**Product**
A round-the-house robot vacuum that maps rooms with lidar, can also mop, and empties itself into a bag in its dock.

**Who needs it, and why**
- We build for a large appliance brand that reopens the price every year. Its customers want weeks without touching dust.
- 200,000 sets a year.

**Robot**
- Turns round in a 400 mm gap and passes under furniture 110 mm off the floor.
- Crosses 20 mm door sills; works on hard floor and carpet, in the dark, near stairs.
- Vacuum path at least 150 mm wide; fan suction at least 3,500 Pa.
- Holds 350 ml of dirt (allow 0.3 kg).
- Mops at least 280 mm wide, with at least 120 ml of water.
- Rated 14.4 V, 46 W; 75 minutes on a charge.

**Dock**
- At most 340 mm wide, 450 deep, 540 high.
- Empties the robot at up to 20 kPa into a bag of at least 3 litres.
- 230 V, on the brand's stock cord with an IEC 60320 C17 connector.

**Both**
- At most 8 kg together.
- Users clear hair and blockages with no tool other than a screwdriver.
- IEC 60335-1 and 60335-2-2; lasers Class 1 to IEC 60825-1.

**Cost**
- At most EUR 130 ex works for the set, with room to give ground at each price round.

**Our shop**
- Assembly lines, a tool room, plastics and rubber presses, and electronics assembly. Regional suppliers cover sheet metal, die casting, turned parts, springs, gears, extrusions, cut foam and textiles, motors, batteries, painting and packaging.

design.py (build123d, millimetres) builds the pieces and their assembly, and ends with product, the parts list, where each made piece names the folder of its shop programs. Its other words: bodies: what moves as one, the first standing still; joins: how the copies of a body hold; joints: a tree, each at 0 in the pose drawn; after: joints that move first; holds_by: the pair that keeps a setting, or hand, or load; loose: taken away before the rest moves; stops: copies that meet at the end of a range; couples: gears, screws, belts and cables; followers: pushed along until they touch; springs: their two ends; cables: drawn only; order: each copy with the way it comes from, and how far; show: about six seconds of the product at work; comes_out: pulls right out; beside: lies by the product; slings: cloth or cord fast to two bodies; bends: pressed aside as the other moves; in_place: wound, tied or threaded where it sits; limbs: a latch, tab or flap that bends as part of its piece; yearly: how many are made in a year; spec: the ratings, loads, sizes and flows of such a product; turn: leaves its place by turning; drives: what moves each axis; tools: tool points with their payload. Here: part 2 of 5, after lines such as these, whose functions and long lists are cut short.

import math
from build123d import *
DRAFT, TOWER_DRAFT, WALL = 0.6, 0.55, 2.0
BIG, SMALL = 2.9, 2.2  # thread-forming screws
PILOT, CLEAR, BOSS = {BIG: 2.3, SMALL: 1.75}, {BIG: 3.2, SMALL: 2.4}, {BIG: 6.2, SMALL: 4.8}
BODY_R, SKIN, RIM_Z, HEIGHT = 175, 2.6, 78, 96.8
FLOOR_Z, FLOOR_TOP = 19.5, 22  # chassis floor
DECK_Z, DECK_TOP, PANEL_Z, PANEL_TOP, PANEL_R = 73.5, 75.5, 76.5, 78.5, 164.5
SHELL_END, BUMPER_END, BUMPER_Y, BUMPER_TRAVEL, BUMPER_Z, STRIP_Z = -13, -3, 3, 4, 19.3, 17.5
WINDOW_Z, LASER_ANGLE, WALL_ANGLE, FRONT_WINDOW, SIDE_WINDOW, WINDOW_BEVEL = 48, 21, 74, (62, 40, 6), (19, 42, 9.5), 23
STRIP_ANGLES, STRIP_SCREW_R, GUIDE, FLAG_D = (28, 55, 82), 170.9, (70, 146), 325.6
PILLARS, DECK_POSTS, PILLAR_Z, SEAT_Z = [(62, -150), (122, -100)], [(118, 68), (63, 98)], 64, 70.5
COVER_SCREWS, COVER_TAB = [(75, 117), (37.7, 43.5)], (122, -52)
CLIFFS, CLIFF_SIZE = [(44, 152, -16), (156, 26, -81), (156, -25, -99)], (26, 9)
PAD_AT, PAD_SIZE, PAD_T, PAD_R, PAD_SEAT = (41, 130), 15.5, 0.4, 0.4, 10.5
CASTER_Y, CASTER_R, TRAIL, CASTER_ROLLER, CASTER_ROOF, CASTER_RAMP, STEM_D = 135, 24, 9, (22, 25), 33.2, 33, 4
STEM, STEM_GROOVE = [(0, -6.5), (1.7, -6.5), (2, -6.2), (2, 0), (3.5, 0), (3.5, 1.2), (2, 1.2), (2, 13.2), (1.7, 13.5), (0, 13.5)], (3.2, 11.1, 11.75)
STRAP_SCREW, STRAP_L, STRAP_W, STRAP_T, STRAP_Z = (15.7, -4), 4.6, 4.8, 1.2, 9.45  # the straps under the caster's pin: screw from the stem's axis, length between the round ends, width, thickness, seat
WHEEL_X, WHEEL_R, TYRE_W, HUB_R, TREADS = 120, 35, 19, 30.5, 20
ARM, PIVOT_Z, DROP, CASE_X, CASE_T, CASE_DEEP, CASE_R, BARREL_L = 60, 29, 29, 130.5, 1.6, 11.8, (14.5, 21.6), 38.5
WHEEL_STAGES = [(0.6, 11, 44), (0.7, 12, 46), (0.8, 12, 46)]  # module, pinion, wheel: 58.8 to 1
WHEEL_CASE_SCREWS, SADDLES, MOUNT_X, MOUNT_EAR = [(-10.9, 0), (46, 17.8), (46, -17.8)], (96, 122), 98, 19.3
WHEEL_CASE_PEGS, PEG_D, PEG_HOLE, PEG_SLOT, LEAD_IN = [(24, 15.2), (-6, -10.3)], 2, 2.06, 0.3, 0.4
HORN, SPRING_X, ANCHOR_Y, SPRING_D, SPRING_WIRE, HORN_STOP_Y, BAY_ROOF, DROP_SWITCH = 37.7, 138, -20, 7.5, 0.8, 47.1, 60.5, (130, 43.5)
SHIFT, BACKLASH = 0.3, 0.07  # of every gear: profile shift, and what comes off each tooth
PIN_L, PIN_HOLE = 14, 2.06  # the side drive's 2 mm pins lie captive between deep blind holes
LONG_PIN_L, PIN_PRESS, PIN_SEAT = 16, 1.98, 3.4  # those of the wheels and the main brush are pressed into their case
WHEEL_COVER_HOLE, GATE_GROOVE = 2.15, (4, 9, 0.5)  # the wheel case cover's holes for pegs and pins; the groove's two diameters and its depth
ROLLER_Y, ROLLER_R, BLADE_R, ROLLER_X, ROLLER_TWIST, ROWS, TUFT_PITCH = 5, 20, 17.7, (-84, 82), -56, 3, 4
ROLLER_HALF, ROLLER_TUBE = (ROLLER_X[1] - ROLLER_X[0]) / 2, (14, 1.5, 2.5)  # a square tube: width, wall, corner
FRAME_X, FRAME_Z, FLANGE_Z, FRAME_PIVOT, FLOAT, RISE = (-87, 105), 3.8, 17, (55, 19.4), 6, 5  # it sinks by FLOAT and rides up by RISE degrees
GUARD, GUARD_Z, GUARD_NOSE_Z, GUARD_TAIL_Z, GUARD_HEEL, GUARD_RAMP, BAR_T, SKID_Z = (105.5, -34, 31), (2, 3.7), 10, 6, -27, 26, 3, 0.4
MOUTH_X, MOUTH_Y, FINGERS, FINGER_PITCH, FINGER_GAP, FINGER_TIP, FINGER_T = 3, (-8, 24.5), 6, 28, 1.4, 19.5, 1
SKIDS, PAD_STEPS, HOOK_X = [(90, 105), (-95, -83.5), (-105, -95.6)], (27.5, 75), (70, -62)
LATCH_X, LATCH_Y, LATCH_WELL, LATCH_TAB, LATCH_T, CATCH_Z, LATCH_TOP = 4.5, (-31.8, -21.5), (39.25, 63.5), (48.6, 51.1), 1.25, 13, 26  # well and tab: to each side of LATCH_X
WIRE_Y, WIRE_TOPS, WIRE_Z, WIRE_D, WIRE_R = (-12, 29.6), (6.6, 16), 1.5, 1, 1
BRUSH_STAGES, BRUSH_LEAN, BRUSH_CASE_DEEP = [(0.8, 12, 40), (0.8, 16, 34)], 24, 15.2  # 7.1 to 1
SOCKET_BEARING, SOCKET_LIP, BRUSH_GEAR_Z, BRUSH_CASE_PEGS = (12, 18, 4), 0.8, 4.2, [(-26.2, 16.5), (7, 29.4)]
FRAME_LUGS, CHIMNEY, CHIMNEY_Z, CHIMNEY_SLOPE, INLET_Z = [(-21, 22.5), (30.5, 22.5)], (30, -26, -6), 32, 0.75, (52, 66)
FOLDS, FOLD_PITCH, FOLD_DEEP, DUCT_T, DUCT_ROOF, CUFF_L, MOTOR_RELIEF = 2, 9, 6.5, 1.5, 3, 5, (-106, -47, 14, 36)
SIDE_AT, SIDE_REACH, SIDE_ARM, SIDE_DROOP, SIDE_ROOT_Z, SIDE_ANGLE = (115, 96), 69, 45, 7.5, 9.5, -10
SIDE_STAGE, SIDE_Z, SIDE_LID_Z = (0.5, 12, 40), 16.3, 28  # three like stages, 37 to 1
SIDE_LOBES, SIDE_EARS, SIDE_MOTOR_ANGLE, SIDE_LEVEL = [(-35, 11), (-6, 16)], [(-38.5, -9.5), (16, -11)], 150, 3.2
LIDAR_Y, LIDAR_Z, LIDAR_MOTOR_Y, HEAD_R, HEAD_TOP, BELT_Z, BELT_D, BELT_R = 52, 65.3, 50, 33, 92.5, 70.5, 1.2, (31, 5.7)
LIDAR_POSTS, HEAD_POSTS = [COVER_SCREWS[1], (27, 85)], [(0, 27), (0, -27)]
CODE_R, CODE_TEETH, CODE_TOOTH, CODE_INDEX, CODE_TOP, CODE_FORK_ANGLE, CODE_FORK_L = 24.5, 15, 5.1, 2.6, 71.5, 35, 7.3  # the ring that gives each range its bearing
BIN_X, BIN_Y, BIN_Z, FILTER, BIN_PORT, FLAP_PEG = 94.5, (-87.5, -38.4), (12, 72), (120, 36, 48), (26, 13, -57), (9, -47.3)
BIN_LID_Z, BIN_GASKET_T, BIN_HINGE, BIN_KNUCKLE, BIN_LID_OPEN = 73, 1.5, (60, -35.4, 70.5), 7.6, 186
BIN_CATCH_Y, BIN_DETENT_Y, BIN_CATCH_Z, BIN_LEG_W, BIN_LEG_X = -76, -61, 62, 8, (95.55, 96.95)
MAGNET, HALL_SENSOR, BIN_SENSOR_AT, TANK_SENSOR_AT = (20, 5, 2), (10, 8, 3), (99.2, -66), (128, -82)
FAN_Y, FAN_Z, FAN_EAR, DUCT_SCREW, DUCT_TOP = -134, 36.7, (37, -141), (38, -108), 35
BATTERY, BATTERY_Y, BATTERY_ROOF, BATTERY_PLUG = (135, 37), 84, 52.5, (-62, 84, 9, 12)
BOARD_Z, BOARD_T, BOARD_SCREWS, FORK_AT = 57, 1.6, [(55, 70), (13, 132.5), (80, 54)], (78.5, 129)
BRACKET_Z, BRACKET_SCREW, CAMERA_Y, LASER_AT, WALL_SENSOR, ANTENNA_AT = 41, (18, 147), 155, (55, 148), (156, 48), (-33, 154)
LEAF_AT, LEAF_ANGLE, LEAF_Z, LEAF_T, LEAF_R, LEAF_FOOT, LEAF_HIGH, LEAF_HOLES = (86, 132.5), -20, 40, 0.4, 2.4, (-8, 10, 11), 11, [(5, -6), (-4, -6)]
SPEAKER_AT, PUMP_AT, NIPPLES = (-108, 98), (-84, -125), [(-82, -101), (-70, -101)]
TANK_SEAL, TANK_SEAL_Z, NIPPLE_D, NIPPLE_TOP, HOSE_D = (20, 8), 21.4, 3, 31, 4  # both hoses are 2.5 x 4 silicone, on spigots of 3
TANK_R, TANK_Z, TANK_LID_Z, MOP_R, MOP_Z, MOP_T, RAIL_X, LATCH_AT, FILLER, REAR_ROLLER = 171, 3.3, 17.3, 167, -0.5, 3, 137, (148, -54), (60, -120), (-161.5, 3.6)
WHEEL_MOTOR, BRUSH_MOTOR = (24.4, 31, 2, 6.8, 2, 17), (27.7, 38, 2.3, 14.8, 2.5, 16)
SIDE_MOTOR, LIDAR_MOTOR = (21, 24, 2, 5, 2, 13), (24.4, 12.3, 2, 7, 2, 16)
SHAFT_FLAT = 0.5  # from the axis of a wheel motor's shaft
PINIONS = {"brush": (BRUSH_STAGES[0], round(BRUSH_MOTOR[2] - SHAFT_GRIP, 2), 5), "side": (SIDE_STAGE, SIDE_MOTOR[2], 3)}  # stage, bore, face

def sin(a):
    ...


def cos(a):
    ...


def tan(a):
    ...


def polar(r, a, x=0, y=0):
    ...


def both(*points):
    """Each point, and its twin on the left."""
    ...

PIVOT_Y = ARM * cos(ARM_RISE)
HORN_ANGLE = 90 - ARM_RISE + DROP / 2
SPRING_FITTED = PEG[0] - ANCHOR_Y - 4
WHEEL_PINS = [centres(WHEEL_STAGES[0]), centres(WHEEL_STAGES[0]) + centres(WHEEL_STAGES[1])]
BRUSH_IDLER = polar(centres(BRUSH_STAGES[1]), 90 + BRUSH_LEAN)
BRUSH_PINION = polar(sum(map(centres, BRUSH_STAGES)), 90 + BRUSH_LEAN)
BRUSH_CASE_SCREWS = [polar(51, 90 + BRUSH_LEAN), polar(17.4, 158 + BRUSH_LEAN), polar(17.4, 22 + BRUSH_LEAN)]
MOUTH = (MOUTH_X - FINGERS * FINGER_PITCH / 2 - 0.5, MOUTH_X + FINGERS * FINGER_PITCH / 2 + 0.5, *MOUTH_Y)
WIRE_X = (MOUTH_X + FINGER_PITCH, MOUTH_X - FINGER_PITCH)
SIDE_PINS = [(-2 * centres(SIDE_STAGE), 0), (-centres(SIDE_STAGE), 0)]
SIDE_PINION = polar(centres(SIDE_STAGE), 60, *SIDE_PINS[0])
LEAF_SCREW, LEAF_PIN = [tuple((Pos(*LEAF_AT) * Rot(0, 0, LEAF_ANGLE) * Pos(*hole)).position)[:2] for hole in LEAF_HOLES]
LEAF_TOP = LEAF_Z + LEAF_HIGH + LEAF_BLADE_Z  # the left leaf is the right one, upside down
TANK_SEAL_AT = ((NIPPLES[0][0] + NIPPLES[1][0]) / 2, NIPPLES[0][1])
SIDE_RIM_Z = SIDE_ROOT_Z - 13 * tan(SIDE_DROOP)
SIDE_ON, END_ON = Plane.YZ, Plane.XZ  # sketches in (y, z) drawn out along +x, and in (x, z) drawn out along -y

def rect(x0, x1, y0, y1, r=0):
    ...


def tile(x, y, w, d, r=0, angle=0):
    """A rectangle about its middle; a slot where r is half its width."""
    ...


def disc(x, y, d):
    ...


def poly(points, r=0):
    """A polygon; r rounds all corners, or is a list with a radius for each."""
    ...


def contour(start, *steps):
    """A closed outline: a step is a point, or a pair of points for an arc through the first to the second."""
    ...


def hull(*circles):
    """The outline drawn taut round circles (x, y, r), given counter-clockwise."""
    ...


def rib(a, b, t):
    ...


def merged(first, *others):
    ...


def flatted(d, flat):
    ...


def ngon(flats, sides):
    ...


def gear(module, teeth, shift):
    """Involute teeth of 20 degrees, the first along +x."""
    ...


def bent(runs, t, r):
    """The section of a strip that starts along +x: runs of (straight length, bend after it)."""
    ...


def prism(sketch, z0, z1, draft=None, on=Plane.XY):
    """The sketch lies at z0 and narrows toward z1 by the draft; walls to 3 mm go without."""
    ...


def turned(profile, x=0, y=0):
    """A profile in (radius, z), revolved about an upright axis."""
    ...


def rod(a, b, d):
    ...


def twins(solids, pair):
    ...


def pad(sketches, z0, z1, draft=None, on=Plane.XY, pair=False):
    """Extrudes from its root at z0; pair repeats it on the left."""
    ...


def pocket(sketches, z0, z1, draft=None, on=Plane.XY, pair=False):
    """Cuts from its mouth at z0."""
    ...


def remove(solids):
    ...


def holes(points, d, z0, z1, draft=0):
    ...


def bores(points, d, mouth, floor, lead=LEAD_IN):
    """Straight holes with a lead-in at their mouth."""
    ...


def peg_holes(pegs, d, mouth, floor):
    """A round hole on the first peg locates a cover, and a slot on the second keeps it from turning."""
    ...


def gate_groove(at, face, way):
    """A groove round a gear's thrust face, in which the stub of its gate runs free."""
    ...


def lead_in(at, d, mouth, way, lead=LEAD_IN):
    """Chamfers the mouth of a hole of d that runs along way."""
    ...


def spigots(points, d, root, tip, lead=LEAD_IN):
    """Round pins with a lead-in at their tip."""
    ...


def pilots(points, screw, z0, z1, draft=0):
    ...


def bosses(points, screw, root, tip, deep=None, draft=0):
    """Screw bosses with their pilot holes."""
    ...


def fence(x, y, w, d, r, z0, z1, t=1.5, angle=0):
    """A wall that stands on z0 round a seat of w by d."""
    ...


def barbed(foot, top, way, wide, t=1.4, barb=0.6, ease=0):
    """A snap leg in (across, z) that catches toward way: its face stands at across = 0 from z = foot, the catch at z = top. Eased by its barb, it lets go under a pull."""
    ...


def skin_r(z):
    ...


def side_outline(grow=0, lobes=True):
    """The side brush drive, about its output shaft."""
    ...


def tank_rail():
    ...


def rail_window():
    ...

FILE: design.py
def make_chassis():
    px, py = PAD_AT
    bx, by = BATTERY[0] / 2 + 1, BATTERY[1] / 2 + 1
    well = (0, sum(BIN_Y) / 2, 2 * BIN_X + 1, BIN_Y[1] - BIN_Y[0] + 1.2, 5)
    with BuildPart() as p:
        pad(merged(disc(0, -3, 334), disc(0, 0, 344.2) & rect(-180, 180, -180, SHELL_END)), FLOOR_Z, FLOOR_TOP)
        add(prism(disc(0, BUMPER_Y - BUMPER_TRAVEL, 2 * (skin_r(FLOOR_TOP) - SKIN)), FLOOR_Z, FLOOR_TOP) & prism(rect(-14, 14, 160, 180), FLOOR_Z, FLOOR_TOP))  # the bumper's stop
        # The wall behind the bumper, low round the nose, with gaps for the sensors
        rim = fence(0, -3, 329.2, 329.2, 164.6, FLOOR_TOP, DECK_Z - 0.3, 2.4)
        gaps = [prism(rect(-180, 180, -180, -44.9), 74, 21), prism(rect(-180, 180, 100, 180), 74, 36), prism(tile(*WALL_SENSOR, 16, 30, 0, -WALL_ANGLE), 74, 21),
                prism(rect(112, 145, 92, 118), 74, 21), *twins([prism(rect(27, 62, 140, 170), 37, 21), prism(rect(147.4, 165, 52, 80), 74, 21)], True)]
        add(rim.cut(*gaps))
        # Bin well with its notches for the inlet and the fan's duct; the brush bay's wall; baffles for the exhaust
        add(fence(*well, FLOOR_TOP, DECK_Z - 0.2, 2.5))
        pocket(rect(-CHIMNEY[0] - 1.9, CHIMNEY[0] + 1.9, -40, -33), DECK_Z, INLET_Z[0] - 1.5)
        pocket(tile(0, BIN_Y[0] - 2, FILTER[0] - 1, 6), DECK_Z, FILTER[2] - FILTER[1] / 2 + 0.5)
        pocket(tile(BIN_HINGE[0], BIN_HINGE[1], 17, 7), DECK_Z, BIN_HINGE[2] - 4, pair=True)
        pocket(rect(BIN_X - 1, BIN_X + 5, BIN_CATCH_Y - 6.3, BIN_DETENT_Y + 6.5), DECK_Z, BIN_CATCH_Z - 3.5, pair=True)
        pad(rect(-107, 107, 36.5, 38.5), FLOOR_TOP, 40)
        pad(rib((BIN_X + 1.7, -79.8), PILLARS[1], 2.4), FLOOR_TOP, 58, pair=True)
        ribs = [rib(polar(r - 1, a), polar(169, a), 1.8) for r, a in ((108, -27), (122, -47), (125, -55))]
        pad([rib((BIN_X + 1.5, -45), (163, -45), 1.8), *ribs[:1]], FLOOR_TOP, 52, pair=True)
        pad(ribs[1:], FLOOR_TOP, 44)
        # Bays that open downward: tyre, gear case and motor barrel of each wheel; battery; caster
        bays = [((108.3, 131.3, -38, 38), 71.3), ((126, 146.8, -24, PIVOT_Y + 15.8), BAY_ROOF - WALL),
                ((CASE_X - BARREL_L - 0.4, 127, PIVOT_Y - 15.5, PIVOT_Y + 15.5), 45), ((85, 93, PIVOT_Y - 5, PIVOT_Y + 5), 38)]
        for (x0, x1, y0, y1), roof in bays:
            pad(rect(x0 - WALL, x1 + WALL, y0 - WALL, y1 + WALL, 2), FLOOR_Z, roof + WALL, pair=True)
        pad(tile(0, BATTERY_Y, 2 * bx + 4, 2 * by + 4, 4), FLOOR_Z, BATTERY_ROOF)
        pad(disc(0, CASTER_Y, 2 * CASTER_R + 6.5), FLOOR_Z, CASTER_ROOF + WALL)
        pad(disc(0, CASTER_Y, 8), CASTER_ROOF, 43)
        pad([tile(0, FRAME_PIVOT[0], 65, 9.5, 2), rect(-26.6, 26.6, 37.5, FRAME_PIVOT[0])], FLOOR_TOP, 24)
        # Posts and bosses on top
        pad([disc(*at, 10.4) for at in both(*PILLARS)], FLOOR_TOP, PILLAR_Z)
        bosses(both(DECK_POSTS[0]), BIG, 46, SEAT_Z)
        bosses(both(DECK_POSTS[1]), BIG, BATTERY_ROOF, SEAT_Z)
        bosses(both(LIDAR_POSTS[0]), SMALL, FLOOR_TOP, LIDAR_Z)
        bosses(both(LIDAR_POSTS[1]), SMALL, BATTERY_ROOF, LIDAR_Z)
        bosses(both(BOARD_SCREWS[0]), SMALL, BATTERY_ROOF, BOARD_Z, 5.5)
        bosses(both(BOARD_SCREWS[1]), SMALL, CASTER_ROOF + 1, BOARD_Z)
        bosses(both(BOARD_SCREWS[2]), SMALL, FLOOR_TOP, BOARD_Z)
        bosses(both(BRACKET_SCREW), SMALL, CASTER_ROOF + 1, BRACKET_Z, 5.8)
        for screw_at, pin_at, z in zip(both(LEAF_SCREW), both(LEAF_PIN), (LEAF_Z, LEAF_TOP - LEAF_T)):
            pad([disc(*pin_at, 4.4), rib(screw_at, pin_at, 2)], FLOOR_TOP, z)
            pad(disc(*pin_at, CLEAR[SMALL] - 0.1), z, z + 1.6)
            bosses([screw_at], SMALL, FLOOR_TOP, z, 7.5)
        bosses(both(DUCT_SCREW), BIG, FLOOR_TOP, DUCT_TOP - WALL)
        pad(disc(SPRING_X, ANCHOR_Y, 4.1), BAY_ROOF, 70.5, pair=True)
        from_below = both(COVER_TAB, (MOUNT_X, PIVOT_Y + MOUNT_EAR), (MOUNT_X, PIVOT_Y - MOUNT_EAR))
        side_ears = [(SIDE_AT[0] + x, SIDE_AT[1] + y) for x, y in SIDE_EARS]
        pad([disc(*at, BOSS[BIG]) for at in from_below] + [disc(*at, BOSS[SMALL]) for at in side_ears], FLOOR_TOP, 30)
        pad([disc(*at, BOSS[BIG]) for at in both(*COVER_SCREWS)], FLOOR_TOP, 26.5)
        pad(tile(*TANK_SEAL_AT, TANK_SEAL[0] + 3.4, TANK_SEAL[1] + 3.4, TANK_SEAL[1] / 2 + 1.7), FLOOR_TOP, TANK_SEAL_Z + WALL)
        spigots(NIPPLES, NIPPLE_D + 0.15, FLOOR_TOP, NIPPLE_TOP, 0.3)
        add([fence(*SPEAKER_AT, 28, 28, 14, FLOOR_TOP, 25), fence(*PUMP_AT, 36, 16, 1, FLOOR_TOP, 25), fence(*WALL_SENSOR, 10, 8, 0, FLOOR_TOP, 25, 1.3, -WALL_ANGLE),
             fence(*TANK_SENSOR_AT, HALL_SENSOR[0] + 0.2, HALL_SENSOR[1] + 0.2, 0, FLOOR_TOP, 24, 1.3), fence(*BIN_SENSOR_AT, HALL_SENSOR[2] + 0.2, HALL_SENSOR[0] + 0.2, 0, FLOOR_TOP, 24, 1.3)])
        # Under the floor: seats of the charging pads, the bumper's guide pins, the cover's bosses, the tank's rails
        pad(tile(px, py, 24, 24, 3.8), FLOOR_Z, PAD_SEAT, pair=True)
        pad(disc(*GUIDE, 3), FLOOR_Z, STRIP_Z - 0.2, pair=True)
        pad([disc(*at, BOSS[BIG]) for at in both(*COVER_SCREWS)], FLOOR_Z, 16)
        add([fence(0, BATTERY_Y, 2 * bx, 2 * by, 2, FLOOR_Z, 13.5, 1.6), *twins([tank_rail()], True)])
        # The bays' rooms, with two saddles over each motor barrel
        rooms = [prism(rect(*size), FLOOR_Z, roof) for size, roof in bays]
        saddles = [prism(tile(x, PIVOT_Y, 3.4, 40), 45, PIVOT_Z) - barrel_seat(x) for x in SADDLES]
        rooms[2] = rooms[2].cut(*saddles)
        remove(twins(rooms, True))
        pad(rect(CASE_X + 1.5, CASE_X + 10.5, -2, 2), BAY_ROOF - WALL, WHEEL_R + CASE_R[1], pair=True)  # the robot's weight rests on the wheel arms here
        pocket(tile(0, BATTERY_Y, 2 * bx, 2 * by, 2), FLOOR_Z, BATTERY_ROOF - WALL)
        pocket(disc(0, CASTER_Y, 2 * CASTER_R + 2.5), FLOOR_Z, CASTER_ROOF)
        pocket(disc(0, CASTER_Y, STEM_D + 0.3), CASTER_ROOF, 43)
        remove(rod((-30.2, *FRAME_PIVOT), (30.2, *FRAME_PIVOT), 5.1))
        pocket(rect(-24.6, 24.6, 36, FRAME_PIVOT[0]), FLOOR_Z, FRAME_PIVOT[1] + (FRAME_PIVOT[0] - 36.5) * tan(RISE))  # the brush frame rides up against this roof
        pocket(tile(px, py, 20, 20, 1.8), FLOOR_TOP, PAD_SEAT + WALL, pair=True)
        pocket([tile(px + s * 7.6, py, 1.3, PAD_SIZE + 0.5) for s in (1, -1)], PAD_SEAT + WALL, PAD_SEAT, pair=True)
        holes(both(*PILLARS), 6.8, FLOOR_Z, PILLAR_Z - WALL, DRAFT)
        holes(both(*PILLARS), CLEAR[BIG], PILLAR_Z, PILLAR_Z - WALL)
        pilots(from_below, BIG, FLOOR_Z, 28.4)
        pilots(both(*COVER_SCREWS), BIG, 16, 24.8)
        pilots(side_ears, SMALL, FLOOR_Z, 26)
        pocket(tile(*TANK_SEAL_AT, TANK_SEAL[0] + 0.4, TANK_SEAL[1] + 0.4, TANK_SEAL[1] / 2 + 0.2), FLOOR_Z, TANK_SEAL_Z)
        holes(NIPPLES, 1.6, TANK_SEAL_Z, NIPPLE_TOP, DRAFT)
        # Openings in the roofs for the spring horns, switches and leads
        pocket([rect(129.5, 143.5, HORN_STOP_Y, 74.5), *[disc(DROP_SWITCH[0] + s * 2, DROP_SWITCH[1], 1.6) for s in (1, -1)]], BAY_ROOF, BAY_ROOF - WALL, pair=True)
        pocket(tile(87.7, PIVOT_Y, 4.6, 8), 40, 38, pair=True)
        pocket(tile(*BATTERY_PLUG, 1), BATTERY_ROOF, BATTERY_ROOF - WALL)
        # Openings in the floor
        pocket([tile(*well), rect(-106.3, 106.3, -35.2, 36.5), side_outline(0.4).moved(Pos(*SIDE_AT)),
                *[disc(*polar(7, 60 * k, *SPEAKER_AT), 3) for k in range(6)]], FLOOR_TOP, FLOOR_Z)
        pocket([rail_window(), tile(*LATCH_AT, 7, 2.9), *[tile(x, y, *CLIFF_SIZE, 3, a) for x, y, a in CLIFFS]], FLOOR_TOP, FLOOR_Z, pair=True)
    return p.part


def barrel_seat(x):
    """The bore in which a wheel's motor barrel swings, at the saddle at x."""
    return rod((x - 3, PIVOT_Y, PIVOT_Z), (x + 3, PIVOT_Y, PIVOT_Z), 2 * (CASE_R[0] - (CASE_X - x - 1.7) * tan(DRAFT)) + 0.2)


def pad_runs(folded):
    """From the middle of a charging pad out to the tip of one tab."""
    leg, tab = WALL - 2 * PAD_R, 2
    face = (PAD_SIZE / 2 - PAD_R - PAD_T, 90)
    return [face, (leg, 90), (tab, 0)] if folded else [face, (leg + tab + math.pi / 2 * (PAD_R + PAD_T / 2), 0)]


def make_charging_pad(folded=True):
    with BuildPart() as p:
        pad(bent(pad_runs(folded), PAD_T, PAD_R), -PAD_SIZE / 2, PAD_SIZE / 2, 0, END_ON, pair=True)
    return p.part


def board_outline():
    return [(-92, 48), (92, 48), (92, 88), (83, 95), (83, 138), (-83, 138), (-83, 95), (-92, 88)]


def board_cutouts():
    """Round holes for the lidar's motor, the posts that pass through, and the leads from below."""
    return [(0, LIDAR_Y + LIDAR_MOTOR_Y, 27), *[(*at, 8) for at in both(LIDAR_POSTS[1], DECK_POSTS[1])], BATTERY_PLUG[:3]]


def make_main_board():
    with BuildPart() as p:
        pad(poly(board_outline()), 0, BOARD_T)
        pocket([disc(*cut) for cut in board_cutouts()] + [disc(*at, 2.7) for at in both(*BOARD_SCREWS)], BOARD_T, 0)
    return p.part


def make_sensor_bracket():
    """Carries the camera and both line lasers."""
    top = BRACKET_Z + WALL
    with BuildPart() as p:
        pad(poly([(-58, 137), (-40, 141), (40, 141), (58, 137), (65, 153), (51, 157.6), (20, 162.5), (-20, 162.5), (-51, 157.6), (-65, 153)], 2), BRACKET_Z, top, 2)
        add([fence(0, CAMERA_Y, 24, 10, 1, top, top + 3.2), *twins([fence(*LASER_AT, 10, 11, 1, top, top + 3.2, 1.3, -LASER_ANGLE)], True)])
        holes(both(BRACKET_SCREW), CLEAR[SMALL], top, BRACKET_Z)
    return p.part


# ---- Drive wheels: each case is drawn with its pivot at the origin, the axle on +x and z outward ----

def case_outline(grow=0):
    return hull((0, 0, CASE_R[0] + grow), (ARM, 0, CASE_R[1] + grow))


def motor_seat(motor, at, angle, z0, z1):
    """The holes for a motor's bearing boss and its two screws."""
    holes([at], 6.2, z0, z1)
    holes([polar(s * motor[5] / 2, angle, *at) for s in (1, -1)], motor[4] + 0.2, z0, z1)


def wheel_case(hand):
    peg = polar(HORN, hand * HORN_ANGLE)
    with BuildPart() as p:
        pad(case_outline(), 0, CASE_DEEP)
        pad(hull((*polar(12, hand * HORN_ANGLE), 8), (*peg, 3.5)), 0, 3.5)  # the spring's horn
        pad(disc(*peg, 4), 3.5, 12)
        pocket(case_outline(-CASE_T), CASE_DEEP, CASE_T)
        bosses(WHEEL_CASE_SCREWS, SMALL, CASE_T, CASE_DEEP)
        pad([disc(*at, 3.8) for at in WHEEL_CASE_PEGS], CASE_T, CASE_DEEP)
        spigots(WHEEL_CASE_PEGS, PEG_D, CASE_DEEP, CASE_DEEP + 3.2)  # they find the cover before the pins and the axle do
        # The motor's barrel is the arm's journal; the axle's bush stands inside the wheel
        pad(disc(0, 0, 2 * CASE_R[0] - 0.04), 0, -BARREL_L)
        pocket(disc(0, 0, WHEEL_MOTOR[0] + 1), -BARREL_L, 0)
        pad(disc(ARM, 0, 17), 0, -8)
        pocket(disc(ARM, 0, 13.1), -8, 0)
        lead_in((ARM, 0), 13.1, -8, 1)
        bores([(ARM, 0)], 10.6, CASE_T, 0)
        pad([disc(x, 0, 5) for x in WHEEL_PINS], 0, CASE_T - PIN_SEAT - 1.2)
        bores([(x, 0) for x in WHEEL_PINS], PIN_PRESS, CASE_T, CASE_T - PIN_SEAT)
        gate_groove((WHEEL_PINS[1], 0), CASE_T, -1)
        motor_seat(WHEEL_MOTOR, (0, 0), 90, CASE_T, 0)
    return p.part


def make_right_wheel_case():
    return wheel_case(-1)


def make_left_wheel_case():
    return wheel_case(1)


def make_wheel_case_cover():
    top = CASE_DEEP + 1.7
    with BuildPart() as p:
        pad(case_outline(-0.12), CASE_DEEP, top)
        chamfer(p.edges().group_by(Axis.Z)[-1], 0.6)
        pad(disc(0, 0, 8), top, top + 2.4)  # bears on the bay's outer wall
        holes([(0, 0)], 4.6, CASE_DEEP, top + 0.8)
        holes(WHEEL_CASE_SCREWS, CLEAR[SMALL], top, CASE_DEEP)
        tips = CASE_T - PIN_SEAT + LONG_PIN_L
        pad([disc(x, 0, 5) for x in WHEEL_PINS], top, tips + 1.4)
        bores([(x, 0) for x in WHEEL_PINS], WHEEL_COVER_HOLE, CASE_DEEP, tips + 0.2)
        gate_groove((WHEEL_PINS[0], 0), CASE_DEEP, 1)
        peg_holes(WHEEL_CASE_PEGS, WHEEL_COVER_HOLE, CASE_DEEP, top)
        bores([(ARM, 0)], 6.15, CASE_DEEP, top, 0.3)
    return p.part


def make_wheel_mount():
    """Closes the motor barrel's bay from below and holds the lower saddles."""
    with BuildPart() as p:
        pad(rect(91.8, 127, PIVOT_Y - 15.3, PIVOT_Y + 15.3, 1.5), FLOOR_Z, 12.4)
        pad(tile(MOUNT_X, PIVOT_Y, 9, 2 * MOUNT_EAR + 5.6, 2.5), FLOOR_Z, FLOOR_Z - 2)
        pocket(rect(93.3, 130, PIVOT_Y - 13.7, PIVOT_Y + 13.7), FLOOR_Z, 13.8)
        add([prism(tile(x, PIVOT_Y, 2.6, 30.2), 13.8, 25) - barrel_seat(x) for x in SADDLES])
        remove(rod((91, PIVOT_Y, PIVOT_Z), (94, PIVOT_Y, PIVOT_Z), 29.4))
        holes([(MOUNT_X, PIVOT_Y + s * MOUNT_EAR) for s in (1, -1)], CLEAR[BIG], FLOOR_Z, FLOOR_Z - 2)
    return p.part


def gear_rim(stage, z0, z1):
    """A wheel's teeth on a plain ring; gives the radius inside it."""
    module, _, teeth = stage
    r = module * (teeth - 7.5) / 2
    return prism(Face(gear(module, teeth, -SHIFT).outer_wire(), [Wire.make_circle(r)]), z0, z1, 0), r


def cluster(wheel, pinion, start, joint, end, proud=0.3):
    """A wheel from start to joint with the next stage's pinion from there to end, on a 2 mm pin; its hub stands proud of the wheel by so much."""
    way = math.copysign(1, end - start)
    rim, r = gear_rim(wheel, start, joint)
    first, last, web = start - way * proud, end + way * 0.3, joint - way * 1.8
    with BuildPart() as p:
        pad(gear(pinion[0], pinion[1], SHIFT), joint, end, 0)
        add(turned([(0, first), (2.2, first), (2.4, web), (r, web), (r, joint), (2.2, joint), (2.2, last), (0, last)]))
        wide = 2.08 + 2 * abs(last - first) * tan(DRAFT)
        pocket(disc(0, 0, wide), first, last)
        lead_in((0, 0), wide if way > 0 else 2.08, min(first, last), 1, 0.3)
        add(rim)
    return p.part


def make_first_gear():
    return cluster(*WHEEL_STAGES[:2], 2.0, 6.3, 11.4)


def make_second_gear():
    return cluster(*WHEEL_STAGES[1:], 11.4, 7.0, 2.0)


def make_axle_gear():
    rim, r = gear_rim(WHEEL_STAGES[2], 2.1, 6.6)
    with BuildPart() as p:
        pad(disc(0, 0, 2 * r), 2.1, 4.1)
        pad(disc(0, 0, 13), 2.1, CASE_T + 0.1)
        spigots([(0, 0)], 9.96, CASE_T + 0.1, -8.4)
        add(prism(ngon(7.6, 6), -8.4, -15.5) & turned([(0, -8), (5, -8), (5, -13.9), (3.4, -15.5), (0, -15.5)]))
        pad(disc(0, 0, 8.5), 4.1, CASE_DEEP - 0.1)
        spigots([(0, 0)], 6, CASE_DEEP - 0.1, CASE_DEEP + 2.2)
        pocket(disc(0, 0, 3.6), CASE_DEEP + 2.2, -4.5)
        pilots([(0, 0)], BIG, -15.5, -6.5)
        add(rim)
    return p.part


def pinion(stage, bore, face):
    """Pressed on a motor's shaft."""
    with BuildPart() as p:
        pad(gear(stage[0], stage[1], SHIFT), 0, face, 0)
        holes([(0, 0)], bore, face, 0)
    return p.part


def make_wheel_pinion():
    """On the flat of the motor's shaft."""
    module, teeth, _ = WHEEL_STAGES[0]
    with BuildPart() as p:
        pad(gear(module, teeth, SHIFT), 0, 4.5, 0)
        pad(disc(0, 0, 5.4), 4.5, CASE_DEEP - 2.1)
        pocket(flatted(WHEEL_MOTOR[2] - 0.01, SHAFT_FLAT - 0.01), 0, 4.5, 0)
        pocket(disc(0, 0, 2.3), CASE_DEEP - 2.1, 4.5)
    return p.part


def make_brush_pinion():
    return pinion(*PINIONS["brush"])


def make_side_pinion():
    return pinion(*PINIONS["side"])


def drum(r):
    w = TYRE_W / 2
    return turned([(0, -w), (r - w * tan(1), -w), (r, 0), (r - w * tan(1), w), (0, w)])


def make_wheel_hub():
    w = TYRE_W / 2
    with BuildPart() as p:
        add(drum(HUB_R))
        for way in (1, -1):
            pocket(disc(0, 0, 2 * HUB_R - 4), way * w, way)
        pad([tile(0, 0, 2 * HUB_R - 3, 1.4, 0, 60 * k) for k in range(3)], -1, -5.5)
        pad(disc(0, 0, 13), -1, -7)
        pad(disc(0, 0, 13), 1, 2.1)
        add(fence(0, 0, 18.4, 18.4, 9.2, 1, 6.5, 1.4))  # labyrinth round the case's boss
        pocket(ngon(7.62, 6), 2.1, -5)
        pocket(ngon(8.5, 6), 2.1, 1.5, 45)
        holes([(0, 0)], CLEAR[BIG], -5, -7)
    return p.part


def make_tyre():
    """Two staggered rows of blocks."""
    groove = poly([(WHEEL_R - 2.6, -1.75), (WHEEL_R + 1, -3), (WHEEL_R + 1, 3), (WHEEL_R - 2.6, 1.75)])
    with BuildPart() as p:
        add(drum(WHEEL_R))
        for way, start in ((1, 0.5), (-1, 0)):
            pocket([groove.moved(Rot(0, 0, 360 * (k + start) / TREADS)) for k in range(TREADS)], way * TYRE_W / 2, 0, 1)
        remove(drum(HUB_R))
    return p.part


def make_wheel_spring():
    """Drawn between the two pegs that its hooks go round."""
    with BuildPart() as p:
        pad(disc(0, 0, SPRING_D), 0, SPRING_FITTED, 0)
        holes([(0, 0)], SPRING_D - 2 * SPRING_WIRE, 0, SPRING_FITTED)
    return p.part


# ---- Caster, about its stem ----

def caster_pin_slot():
    """Open below, so that the pin comes out with its roller."""
    y, z, r = -TRAIL, CASTER_ROLLER[0] / 2, 1.53
    return prism(contour((y - r, 8), (y - r, z), ((y, z + r), (y + r, z)), (y + r, 8)), -16.15, 16.15, 0, SIDE_ON)


def strap_plan(grow=0):
    """About its screw; the far end lies under the caster's pin."""
    r = STRAP_W / 2 + grow
    return hull((0, 0, r), (0, -STRAP_L, r))


def make_caster_strap():
    with BuildPart() as p:
        pad(strap_plan(), 0, STRAP_T)
        holes([(0, 0)], CLEAR[SMALL], STRAP_T, 0)
    return p.part


def make_caster_fork():
    d, w = CASTER_ROLLER
    ramp = lambda t: prism(poly([(8 - t / sin(CASTER_RAMP), 5), (30, 5), (30, 5 + (22 + t / sin(CASTER_RAMP)) * tan(CASTER_RAMP))]), -30, 30, 0, SIDE_ON)  # leads a sill under the roller
    bowl = lambda t: turned(contour((0, 5 + t), (13, 5 + t), (polar(10.7 - t, -45, 13, 15.7), (23.7 - t, 15.7)), (CASTER_R - t, 30), (0, 30))) - ramp(t)
    mouth = lambda g: poly([(-w / 2 - 0.6 - g, -TRAIL + d / 2 + 1 + g), (-w / 2 - 0.6 - g, -TRAIL - 8.5), (-5, -TRAIL - d / 2 - 1 - g / 2), (5, -TRAIL - d / 2 - 1 - g / 2),
                            (w / 2 + 0.6 + g, -TRAIL - 8.5), (w / 2 + 0.6 + g, -TRAIL + d / 2 + 1 + g)], 2)
    with BuildPart() as p:
        add(bowl(0))
        # It stays solid round the straps, the pin's ends and the straps' screws
        x, y = STRAP_SCREW
        seats = [(strap_plan(2.4).moved(Pos(x - 1, y)), 11.3), (disc(15.4, -TRAIL, 5.6), 14), (disc(x, y, BOSS[SMALL] + 0.2), 17)]
        remove(bowl(1.8).cut(prism(mouth(2.8), 4, d + 3), prism(disc(0, 0, 8.6), 6, 31), *twins([prism(sketch, 4, top) for sketch, top in seats], True)))
        pad(disc(0, 0, 8), 29, CASTER_ROOF - 1.2)
        pocket(mouth(0), 4, d + 1.2)
        pocket(disc(0, 0, STEM_D + 0.04), CASTER_ROOF - 1.2, d + 2.8)
        remove(caster_pin_slot())
        pocket(strap_plan(1.2).moved(Pos(x - 1, y)), 4, STRAP_Z, pair=True)
        pilots(both(STRAP_SCREW), SMALL, STRAP_Z, STRAP_Z + 5.8)
    return p.part


def make_caster_roller():
    r, w = CASTER_ROLLER[0] / 2, CASTER_ROLLER[1] / 2
    with BuildPart() as p:
        add(turned(contour((0, -w), (r - 2.6, -w), ((r - 0.7, -w / 2), (r, 0)), ((r - 0.7, w / 2), (r - 2.6, w)), (0, w))))
        for way in (1, -1):
            remove(turned([(3.2, way * w), (r - 4.2, way * w), (r - 4.5, way), (3.5, way)]))
            pocket(disc(0, 0, 3.38), way * w, 0)
    return p.part


def make_caster_stem():
    """Knurled into the fork below its collar."""
    d, z0, z1 = STEM_GROOVE
    with BuildPart() as p:
        add(turned(STEM))
        remove(turned([(d / 2, z0), (3, z0), (3, z1), (d / 2, z1)]))
    return p.part


# ---- Main brush ----

def hood(r, x0, x1):
    """The hood's section of radius r, with its skirts."""
    y, z, top = ROLLER_Y, ROLLER_R, FRAME_PIVOT[1]
    lean = (top - FRAME_Z) * tan(DRAFT) * (1 if r < ROLLER_R + 2 else -1)
    return prism(contour((y - r - lean, FRAME_Z), (y - r, top), ((y, z + r), (y + r, top)), (y + r + lean, FRAME_Z)), x0, x1, 0, SIDE_ON)


def hood_room():
    return hood(ROLLER_R + 1, FRAME_X[0] - 20, FRAME_X[1]) & prism(rect(-130, FRAME_X[1] - WALL, -40, 40), FRAME_Z, 60)


def waisted(sketch, low, high):
    """Drafted both ways from the frame's flange."""
    return prism(sketch, FRAME_PIVOT[1], high) + prism(sketch, FRAME_PIVOT[1], low)


def frame_pilots(out=0):
    return [prism(disc(y, z, PILOT[SMALL] + 2 * out * tan(DRAFT)), FRAME_X[0] - out, FRAME_X[0] + 6, DRAFT, SIDE_ON) for y, z in FRAME_LUGS]


def guard_ramp(y):
    """The height of the guard's underside where it rises toward the front."""
    return GUARD_NOSE_Z - (GUARD[2] - y) * tan(GUARD_RAMP)


def guard_knee(z):
    """Where that ramp has the height z."""
    return GUARD[2] - (GUARD_NOSE_Z - z) / tan(GUARD_RAMP)


def chimney_z(y):
    """The chimney's rim slants, so that the bellows is as long behind as in front."""
    return CHIMNEY_Z + (y - CHIMNEY[1]) * CHIMNEY_SLOPE


def at_latches(solids):
    """Each solid on both sides of the latches' middle."""
    return [solid.moved(Pos(LATCH_X, 0)) for solid in twins(solids, True)]


def catch_plan():
    return rect(LATCH_TAB[1] + 0.15, LATCH_WELL[1], LATCH_Y[0] - 0.2, ROLLER_Y - ROLLER_R - 2)


def make_brush_frame():
    x0, x1 = FRAME_X
    cx, c0, c1 = CHIMNEY
    top, skirt = FRAME_PIVOT[1], ROLLER_Y - ROLLER_R - 2
    with BuildPart() as p:
        add(hood(ROLLER_R + 3, x0, x1 + 1) & waisted(rect(x0 - 5, x1, -40, 40), 0, 60))
        # Flange for the guard's hooks, the pivot plate, the duct's chimney and two lugs for the gear case
        pad([rect(x0, x1, 20, 29.3), rect(-24, 24, 28, FRAME_PIVOT[0])], top, FLANGE_Z)
        add(rod((-30, *FRAME_PIVOT), (30, *FRAME_PIVOT), 4.8))
        side = poly([(-16, FRAME_Z), (c0 - 1, top + 0.5), *[(y, chimney_z(y)) for y in (c0 - 1, c1 + 1)], (c1 + 1, FRAME_Z)])
        add(prism(side, -40, 40, 0, SIDE_ON) & waisted(rect(-cx, cx, c0, c1), 0, 60))
        add([prism(rect(x0 - 2, x0 + 8, y - 3, y + 3), top, z + 2.6) & prism(rect(x0, 0, -40, 40), 0, 50, 0) for y, z in FRAME_LUGS])
        pad(rect(x0, x0 + 8, 28, FRAME_LUGS[1][0] + 3), top, FLANGE_Z)
        # The floors of the two finger wells, on which the guard's latches catch
        outer = LATCH_WELL[1]
        gusset = prism(poly([(LATCH_Y[0], CATCH_Z), (skirt, CATCH_Z), (skirt, top)]), outer - 3, outer + 1, 0, SIDE_ON) & prism(rect(outer - 1.6, outer, -40, 0), CATCH_Z, top)
        add(at_latches([prism(catch_plan(), CATCH_Z, CATCH_Z - 1.8), prism(catch_plan() & rect(0, 90, skirt - 1.2, 0), CATCH_Z, top), gusset]))
        # The roller's room, less the partition that carries its bearing cap
        seat = rod((80, ROLLER_Y, ROLLER_R), (100, ROLLER_Y, ROLLER_R), 15.2) + prism(rect(80, 100, ROLLER_Y - 7.7, ROLLER_Y + 7.7), 3, ROLLER_R)
        remove(hood_room() - (prism(rect(90, 93.2, -30, 40), 45, FRAME_Z) - seat))
        throat = prism(poly([(-15, 5.6), (c0, top + 2.6), (c0, 60), (c1, 60), (c1, 5.6)]), -40, 40, 0, SIDE_ON)
        remove(throat & prism(rect(-cx + 1.8, cx - 1.8, c0 + 1.8, c1 - 1.8), chimney_z(c1), 0))
        pocket(poly([(guard_knee(2 - BAR_T - 0.1), 2), (33, 2), (33, guard_ramp(33) + BAR_T + 0.1)]), -120, 120, 0, SIDE_ON)  # its front edge follows the guard
        remove(frame_pilots())
    return p.part


def brush_case_outline(grow=0):
    idler = (*BRUSH_IDLER, 19.2 + grow)
    return hull((0, 0, 16.2 + grow), idler, (*BRUSH_PINION, 14 + grow), idler)


def brush_case_rim():
    return merged(brush_case_outline(), *[disc(*at, 5.4) for at in BRUSH_CASE_SCREWS[1:]], *[disc(*at, 4.4) for at in BRUSH_CASE_PEGS])


def brush_lugs():
    return [(ROLLER_Y - y, z - ROLLER_R) for y, z in FRAME_LUGS]


def make_brush_case():
    """Closes the frame's left end."""
    _, outer, width = SOCKET_BEARING
    low, front, seat = FRAME_Z - ROLLER_R, ROLLER_Y + 23, SOCKET_LIP + width
    plate = contour((-23, guard_ramp(front) + BAR_T + 0.1 - ROLLER_R), (ROLLER_Y - guard_knee(FRAME_Z - BAR_T - 0.1), low), (23, low), (23, 0), ((0, 23), (-23, 0)))
    posts = [prism(disc(*at, d), 1.8, BRUSH_CASE_DEEP) for points, d in ((BRUSH_CASE_SCREWS, 5), (BRUSH_CASE_PEGS, 3.2)) for at in points]
    with BuildPart() as p:
        pad(merged(plate, *[disc(*at, 7) for at in brush_lugs()], brush_case_rim()), 0, 1.8)
        pad(brush_case_rim(), 0, BRUSH_CASE_DEEP, 1)
        remove(prism(brush_case_outline(-1.4), BRUSH_CASE_DEEP, 1.8).cut(*posts))
        pilots(BRUSH_CASE_SCREWS, SMALL, BRUSH_CASE_DEEP, BRUSH_CASE_DEEP - 6.5, DRAFT)
        spigots(BRUSH_CASE_PEGS, PEG_D, BRUSH_CASE_DEEP, BRUSH_CASE_DEEP + 3.2)
        # The sealed bearing is pressed down on a lip, and the idler's pin into a boss
        pad(disc(0, 0, outer + 2.8), 1.8, seat, 1)
        remove(turned([(0, seat), (outer / 2 + 0.3, seat), (outer / 2 - 0.03, seat - 1.4), (outer / 2 - 0.03, SOCKET_LIP), (outer / 2 - 1, SOCKET_LIP), (outer / 2 - 1.2, 0), (0, 0)]))
        pad(disc(*BRUSH_IDLER, 5.4), 1.8, BRUSH_GEAR_Z - 0.4)
        bores([BRUSH_IDLER], PIN_PRESS, BRUSH_GEAR_Z - 0.4, 0.7)
        holes(brush_lugs(), CLEAR[SMALL], 1.8, 0)
        motor_seat(BRUSH_MOTOR, BRUSH_PINION, BRUSH_LEAN, 1.8, 0)
    return p.part


def make_brush_case_cover():
    top = BRUSH_CASE_DEEP + 1.8
    with BuildPart() as p:
        pad(brush_case_rim(), BRUSH_CASE_DEEP, top)
        holes(BRUSH_CASE_SCREWS, CLEAR[SMALL], top, BRUSH_CASE_DEEP)
        pad(disc(*BRUSH_IDLER, 5), top, top + 1)
        bores([BRUSH_IDLER], PIN_HOLE, BRUSH_CASE_DEEP, LONG_PIN_L + 0.9)
        peg_holes(BRUSH_CASE_PEGS, PEG_HOLE, BRUSH_CASE_DEEP, top)
        bores([(0, 0)], 4.15, BRUSH_CASE_DEEP, top, 0.3)
    return p.part


def make_brush_gear():
    return cluster(*BRUSH_STAGES, BRUSH_CASE_DEEP - 0.4, BRUSH_GEAR_Z + 5.6, BRUSH_GEAR_Z)


def make_socket_gear():
    """Runs in a sealed ball bearing, and takes the roller's square end."""
    journal, shoulder, top = SOCKET_BEARING[0] / 2 + 0.025, SOCKET_LIP + SOCKET_BEARING[2], BRUSH_GEAR_Z + 5.1
    rim, r = gear_rim(BRUSH_STAGES[1], BRUSH_GEAR_Z + 0.1, top)
    with BuildPart() as p:
        add(turned([(0, 0), (journal - 0.3, 0), (journal, shoulder - 3), (journal, shoulder), (6.7, shoulder), (6.7, shoulder + 0.6), (r, shoulder + 0.6), (r, shoulder + 2.6), (0, shoulder + 2.6)]))
        pad(disc(0, 0, 5.8), shoulder + 2.6, BRUSH_CASE_DEEP - 0.1)
        spigots([(0, 0)], 4, BRUSH_CASE_DEEP - 0.1, BRUSH_CASE_DEEP + 2.2)
        pocket(ngon(7.2, 4), 0, 5.5)
        pocket(disc(0, 0, 2), BRUSH_CASE_DEEP + 2.2, top)
        add(rim)
    return p.part


# The roller's pieces lie along x about its axis, with the V's point at x = 0

def chevron(section, row):
    """A section, twisted from the roller's middle to each end."""
    half = Solid.extrude_linear_with_rotation(section.moved(Rot(0, 0, 90 - ROLLER_TWIST / 2 + row)), (0, 0, 0), (0, 0, ROLLER_HALF - 1), ROLLER_TWIST).moved(Location(SIDE_ON))
    return half + half.mirror(Plane.YZ)


def tube_section(inset=0):
    w, _, r = ROLLER_TUBE
    return tile(0, 0, w - 2 * inset, w - 2 * inset, r - inset)


def make_roller_tube():
    """Square, to carry the brush's torque."""
    with BuildPart() as p:
        pad(tube_section(), -ROLLER_HALF, ROLLER_HALF, 0, SIDE_ON)
        pocket(tube_section(ROLLER_TUBE[1]), -ROLLER_HALF, ROLLER_HALF, 0, SIDE_ON)
    return p.part


def make_roller_sleeve():
    """Rubber blades in a V, with a row of bristles between each two."""
    with BuildPart() as p:
        pad(disc(0, 0, 21), -ROLLER_HALF, ROLLER_HALF, 0, SIDE_ON)
        add([chevron(poly([(9.5, -1.1), (BLADE_R, -0.5), (BLADE_R, 0.5), (9.5, 1.1)]), 360 * (k + 0.5) / ROWS) for k in range(ROWS)])
        pocket(tube_section(), -ROLLER_HALF, ROLLER_HALF, 0, SIDE_ON)
    return p.part


def make_bristle_row():
    count = int((ROLLER_HALF - 3) / TUFT_PITCH + 0.5)
    with BuildPart() as p:
        add(chevron(contour(polar(10.5, -8), polar(12, -7), polar(12, 7), polar(10.5, 8), ((10.5, 0), polar(10.5, -8))), 0))
        spots = [(s * (k + 0.5) * TUFT_PITCH, 90 + ROLLER_TWIST * ((k + 0.5) * TUFT_PITCH / (ROLLER_HALF - 1) - 0.5)) for k in range(count) for s in (1, -1)]
        add([Solid.make_cylinder(1, ROLLER_R - 11.1, Plane((x, *polar(11, a)), z_dir=(0, cos(a), sin(a)))) for x, a in spots])
    return p.part


def roller_plug(tip, core):
    """A flange that keeps hair out, on a spigot that is pressed into the tube."""
    with BuildPart() as p:
        pad(disc(0, 0, 25), 0, 2)
        pad(tube_section(ROLLER_TUBE[1] - 0.04), 0, -7)
        for sketch, z0, z1 in tip:
            pad(sketch, z0, z1)
        pocket(disc(0, 0, 8), -7, -0.3, 1)
        pocket(disc(0, 0, core), -0.3, tip[-1][2] - 2, 1)
    return p.part


def make_drive_plug():
    return roller_plug([(ngon(7, 4), 2, 8)], 3.4)


def make_idle_plug():
    return roller_plug([(disc(0, 0, 6.4), 2, 4.5), (disc(0, 0, 5.06), 4.5, 9.5)], 2.2)


def make_bearing_cap():
    """In the idle plug's coordinates."""
    with BuildPart() as p:
        pad(disc(0, 0, 15.1), 3.5, 13)
        pocket(disc(0, 0, 11.06), 3.5, 9.5)
        pocket(disc(0, 0, 8.6), 9.5, 11)
    return p.part


def guard_hooks():
    return [Pos(x, 29.45) * Rot(0, 0, 180) for x in HOOK_X]


def over_guard(lift, half=GUARD[0] + 5):
    """All above the guard's underside, or above a face lift higher."""
    _, y0, y1 = GUARD
    under = [(y0, GUARD_TAIL_Z), (GUARD_HEEL, GUARD_Z[0]), (guard_knee(GUARD_Z[0]), GUARD_Z[0]), (y1, GUARD_NOSE_Z)]
    return prism(poly([(y, z + lift) for y, z in under] + [(y1, 40), (y0, 40)]), -half, half, 0, SIDE_ON)


def latch_side(points):
    """A profile in (x, z), as wide as a latch."""
    return prism(poly(points), 15, 40, 0, END_ON) & prism(rect(0, 90, *LATCH_Y), 0, LATCH_TOP + 1)


def guard_latch():
    """A U spring whose free leg is the finger tab: pinched 2 inward with 3 N, its barb leaves the frame."""
    (root, _), (inner, outer), catch, under = LATCH_WELL, LATCH_TAB, CATCH_Z + 0.05, LATCH_TOP - 1.5
    return latch_side([(root - LATCH_T, 2), (root, 2), (root + 0.25, under), (inner, under), (inner + 0.25, 2), (outer - 0.15, 2), (outer, catch), (outer + 0.75, catch),
                       (outer + 0.75, catch + 0.6), (outer, catch + 2.6), (outer - 0.15, LATCH_TOP), (root - LATCH_T + 0.25, LATCH_TOP)]) & over_guard(0.3)


def make_brush_guard():
    x, y0, y1 = GUARD
    low, top = GUARD_Z
    heel = GUARD_HEEL + (low - SKID_Z) * (GUARD_HEEL - y0) / (GUARD_TAIL_Z - low)
    with BuildPart() as p:
        # A sledge, ramped in front for sills and crumbs, and behind for backing off them
        pad(poly([(y0, GUARD_TAIL_Z), (GUARD_HEEL, low), (guard_knee(low), low), (y1, GUARD_NOSE_Z), (y1, GUARD_NOSE_Z + BAR_T), (guard_knee(top - BAR_T), top),
                  (GUARD_HEEL + 0.5, top), (y0, GUARD_TAIL_Z + 1.9)]), -x, x, 0, SIDE_ON)
        skid = prism(poly([(GUARD_HEEL, low), (heel, SKID_Z), (guard_knee(SKID_Z), SKID_Z), (guard_knee(low), low)]), -x, x, 0, SIDE_ON)
        add([skid & prism(rect(a, b, y0, y1), low, SKID_Z, 30) for a, b in SKIDS])
        pocket([rect(a + 2, b - 2, -15, 9, 1) for a, b in SKIDS], top, low + 0.1)
        pocket(rect(*MOUTH), low - 1, GUARD_NOSE_Z + BAR_T, 0)
        pocket(poly([(y, guard_ramp(y) + up) for y, up in ((MOUTH[3], -1), (y1, -1), (y1, FINGER_T / cos(GUARD_RAMP)), (MOUTH[3], FINGER_T / cos(GUARD_RAMP)))]), *MOUTH[:2], 0, SIDE_ON)  # the fingers' seat
        pad([rect(a, b, MOUTH[2] - 1.3, MOUTH[2]) for a, b in ((MOUTH[0], WIRE_X[1] - 0.7), (WIRE_X[1] + 0.7, WIRE_X[0] - 0.7), (WIRE_X[0] + 0.7, MOUTH[1]))], low, low - 0.8)  # scraper
        pad([tile(LATCH_X + s * at, -16.1 - 1.9 * k, 8.5, 0.9) for at in PAD_STEPS for s in (1, -1) for k in range(4)], low, low - 0.3)  # four ribbed pads
        # Two latches in their finger wells
        remove(at_latches([prism(rect(*LATCH_WELL, LATCH_Y[0] - 1, LATCH_Y[1] + 1), low, GUARD_NOSE_Z, 0)]))
        add(at_latches([guard_latch()]))
        # Two hooks with the windows under their barbs; a saddle and a stop for the bearing cap; the wires' bosses
        pocket([rect(-4.2, 4.2, -0.17, 1.6).moved(at) for at in guard_hooks()], low, FLANGE_Z, 0)
        add([barbed(GUARD_NOSE_Z + 1.5, FRAME_PIVOT[1] + 0.05, 1, 8, 1.3, 0.7).moved(at) for at in guard_hooks()])
        pad(rect(92.5, 94.5, ROLLER_Y - 5, ROLLER_Y + 3.5), low + 0.1, ROLLER_R - 7.6)
        pad(rect(95.5, 97.5, ROLLER_Y - 6, ROLLER_Y + 3.5), low + 0.1, ROLLER_R + 2)
        pad([disc(at, WIRE_Y[0], 3.2) for at in WIRE_X], top, WIRE_TOPS[0])
        pad([rect(at - 2, at + 2, 28.3, y1 - 0.1) for at in WIRE_X], GUARD_NOSE_Z + 1.5, WIRE_TOPS[1])
        for y, mouth, end in zip(WIRE_Y, (low, guard_ramp(WIRE_Y[1])), WIRE_TOPS):
            holes([(at, y) for at in WIRE_X], WIRE_D + 0.2, mouth, end, DRAFT)
            pocket([tile(at, y - math.copysign(0.5, y), WIRE_D + 0.3, 2.2, 0.3) for at in WIRE_X], mouth - 0.5, mouth + (0.9 if y < 0 else 2))
    return p.part


def wire_line():
    """Corners in (y, z): it lies above the skids, and rises with the guard's ramp."""
    (y0, y1), lift = WIRE_Y, WIRE_D / 2 / cos(GUARD_RAMP) - 0.05
    return [(y0, WIRE_TOPS[0]), (y0, WIRE_Z), (guard_knee(WIRE_Z - lift), WIRE_Z), (y1, guard_ramp(y1) + lift), (y1, WIRE_TOPS[1])]


def make_guard_wire():
    """A staple across the brush mouth."""
    with BuildPart() as p:
        with BuildLine(SIDE_ON):
            FilletPolyline(*wire_line(), radius=WIRE_R)
        with BuildSketch(Plane((0, *wire_line()[0]))):
            Circle(WIRE_D / 2)
        sweep()
    return p.part


def make_guard_lip():
    """One of six rubber fingers, glued by its front end under the guard's bar; crumbs to 4 pass under it, and larger ones lift it."""
    with BuildPart() as p:
        pad(rect(FINGER_GAP / 2, FINGER_PITCH - FINGER_GAP / 2, (FINGER_TIP - GUARD[2]) / cos(GUARD_RAMP), 0), 0, FINGER_T)
    return p.part


def duct_mouth(out):
    return prism(rect(-CHIMNEY[0] + 1.5, CHIMNEY[0] - 1.5, *INLET_Z, 2), -CHIMNEY[1] - 2, -BIN_Y[1] + out, 0, END_ON)


def bellows(wall, top):
    """The bore of the duct's cuff and folds, or their outside where wall is given."""
    cx, c0, c1 = CHIMNEY
    rows = [(-CUFF_L, 0), *[(0.5 + k * FOLD_PITCH / 2, FOLD_DEEP * (k % 2)) for k in range(2 * FOLDS + 1)], (45, 0)]
    ring = lambda up, g: Wire.make_polygon([(x, y, chimney_z(y) + up) for x, y in ((-cx - g, c0 - g), (cx + g, c0 - g), (cx + g, c1 + g), (-cx - g, c1 + g))])
    return Solid.make_loft([ring(up, out + wall - 0.2) for up, out in rows], True) & prism(rect(-50, 50, -50, 10), 0, top, 0)


def make_brush_duct():
    """A bellows of 30 Shore A, so that the frame floats by its own weight: its cuff is bonded round the frame's chimney, and two flanges hold its head in the bin well's wall.."""
    cx, c0, _ = CHIMNEY
    z0, z1 = INLET_Z
    with BuildPart() as p:
        add(bellows(DUCT_T, z1 + DUCT_ROOF))
        pad(rect(-cx - 1.7, cx + 1.7, BIN_Y[1], c0 - 1), z0 - DUCT_T, z1 + DUCT_ROOF, 0)
        pad(rect(-cx - 4, cx + 4, BIN_Y[1] - 0.55, -37.55), z0 - 4, z1 + 4, 0)
        pad(rect(-cx - 4, cx + 4, -35.4, -33.4), z0 - 4, DECK_Z, 0)
        remove([bellows(0, z1), duct_mouth(1)])
    return p.part



def pin_seat(at, mouth, floor):
    holes([at], PIN_HOLE + 2 * abs(mouth - floor) * tan(DRAFT), mouth, floor, DRAFT)


def make_side_case():
    floor = SIDE_Z + 1.5
    with BuildPart() as p:
        pad(side_outline(), FLOOR_Z, SIDE_LID_Z)
        pad(side_outline(), FLOOR_Z, SIDE_Z)
        pad([hull((*at, 3), (*near, 4)) for at, near in zip(SIDE_EARS, (SIDE_PINS[0], (0, 0)))], FLOOR_Z, FLOOR_Z - 2)
        remove(prism(side_outline(-1.5, False), SIDE_LID_Z, floor).cut(*[prism(disc(*at, 5.2), floor, SIDE_LID_Z) for at in SIDE_LOBES]))
        pad(disc(0, 0, 11), SIDE_Z, SIDE_Z - 3)
        pocket(disc(0, 0, 7.25), floor, SIDE_Z - 3)
        pad(disc(*SIDE_PINS[0], 4.4), floor, floor + 3.2)
        pad([disc(*at, 4.4) for at in SIDE_PINS], SIDE_Z, SIDE_Z - 1.3)
        for at, mouth in zip(SIDE_PINS, (floor + 3.2, floor)):
            pin_seat(at, mouth, SIDE_Z - 0.1)
        holes(SIDE_EARS, CLEAR[SMALL], FLOOR_Z, FLOOR_Z - 2)
        pilots(SIDE_LOBES, SMALL, SIDE_LID_Z, SIDE_LID_Z - 6.5, DRAFT)
    return p.part


def make_side_case_lid():
    top = SIDE_LID_Z + 1.6
    with BuildPart() as p:
        pad(side_outline(-0.1), SIDE_LID_Z, top)
        holes(SIDE_LOBES, CLEAR[SMALL], top, SIDE_LID_Z)
        pad([disc(*at, 4.4) for at in SIDE_PINS], top, SIDE_Z + PIN_L + 1.3)
        for at, mouth in zip(SIDE_PINS, (SIDE_LID_Z - 0.3, SIDE_LID_Z - 3.7)):
            pad(disc(*at, 4.4), SIDE_LID_Z, mouth)
            pin_seat(at, mouth, SIDE_Z + PIN_L + 0.1)
        holes([(0, 0)], 3.15, top, SIDE_LID_Z)
        motor_seat(SIDE_MOTOR, SIDE_PINION, SIDE_MOTOR_ANGLE, top, SIDE_LID_Z)
    return p.part


def make_side_gear():
    return cluster(SIDE_STAGE, SIDE_STAGE, 6, 3.3, 0, proud=0)


def side_beads():
    """The brush snaps over two ramped beads on its square shaft, and pulls off by hand."""
    return twins([prism(poly([(2.2, 7.1), (2.85, 7.9), (2.85, 8.3), (2.2, 8.7)]), -1.25, 1.25, 0, END_ON)], True)


def make_side_shaft():
    floor = SIDE_Z + 1.5
    rim, r = gear_rim(SIDE_STAGE, floor + 0.4, floor + 3.2)
    with BuildPart() as p:
        pad(disc(0, 0, 2 * r), floor + 0.4, floor + 2.4)
        pad(disc(0, 0, 10), floor + 0.4, floor + 0.1)
        pad(disc(0, 0, 7.1), floor + 0.1, SIDE_Z - 3.5)
        pad(ngon(4.9, 4), SIDE_Z - 3.5, 7)
        pad(disc(0, 0, 4.2), floor + 2.4, SIDE_LID_Z - 0.1)
        pad(disc(0, 0, 3), SIDE_LID_Z - 0.1, SIDE_LID_Z + 1.6)
        add(side_beads())
        pocket(disc(0, 0, 2.3), 7, floor + 1.5)
        add(rim)
    return p.part


def side_arm_plane(k):
    """Looks out along an arm, from the shaft's axis."""
    a = 120 * k
    return Plane((0, 0, SIDE_ROOT_Z), x_dir=(-sin(a), cos(a), 0), z_dir=(cos(a) * cos(SIDE_DROOP), sin(a) * cos(SIDE_DROOP), -sin(SIDE_DROOP)))


def side_tuft():
    """A round bundle that splays into a flat fan."""
    neck, fan = Wire.make_circle(1.2, Plane.XY.offset(SIDE_ARM)), Wire.make_ellipse(4.5, 0.9, Plane.XY.offset(SIDE_REACH))
    return rod((0, 0, SIDE_ARM - 8), (0, 0, SIDE_ARM), 2.4) + Solid.make_loft([neck, fan], True)


def make_side_tuft():
    with BuildPart() as p:
        add(side_tuft())
    return p.part


def side_tufts():
    return [side_tuft().moved(Location(side_arm_plane(k))) for k in range(3)]


def make_side_brush():
    top = SIDE_Z - 3.5
    with BuildPart() as p:
        add(turned(contour((0, 4.4), ((7, 5.1), (13, SIDE_RIM_Z)), (12.7, top), (0, top))))
        remove(turned([(5, top), (10.7, top), (10.5, 9), (5.2, 7.5)]))
        add([prism(tile(0, 0, 4.6, 4, 1), 11, SIDE_ARM, 0, side_arm_plane(k)) for k in range(3)])
        pocket(ngon(4.86, 4), top, 6.8)
        remove(side_beads() + side_tufts())
    return p.part



def lidar_ears():
    return [(x, y - LIDAR_Y) for x, y in both(*LIDAR_POSTS)]


def make_lidar_base():
    top = LIDAR_Z + WALL
    drop = lambda g: hull((0, 0, HEAD_R + 3 + g), (0, LIDAR_MOTOR_Y, 13 + g))
    with BuildPart() as p:
        pad(merged(drop(0), *[disc(*at, 8) for at in lidar_ears()]), LIDAR_Z, top)
        add(prism(drop(0), LIDAR_Z, top + 4, 2) - prism(drop(-1.6), top + 4, top, 2))
        pad(disc(0, 0, 19.6), top, top + 1, 3)
        pad(disc(0, 0, 16.94), top + 1, top + 6)
        # The code ring: one narrow tooth marks dead ahead
        add(fence(0, 0, 2 * CODE_R - 1.4, 2 * CODE_R - 1.4, CODE_R - 0.7, top, top + 0.6, 1.5))
        pad([tile(*polar(CODE_R, a), 1.1, CODE_TOOTH if a > 90 else CODE_INDEX, 0, a) for a in range(90, 450, 360 // CODE_TEETH)], top + 0.6, CODE_TOP)
        holes([(0, 0)], 13, top + 6, top + 3)
        pocket(disc(0, 0, 10), top + 3, LIDAR_Z)
        holes(lidar_ears(), CLEAR[SMALL], top, LIDAR_Z)
        motor_seat(LIDAR_MOTOR, (0, LIDAR_MOTOR_Y), 0, top, LIDAR_Z)
    return p.part
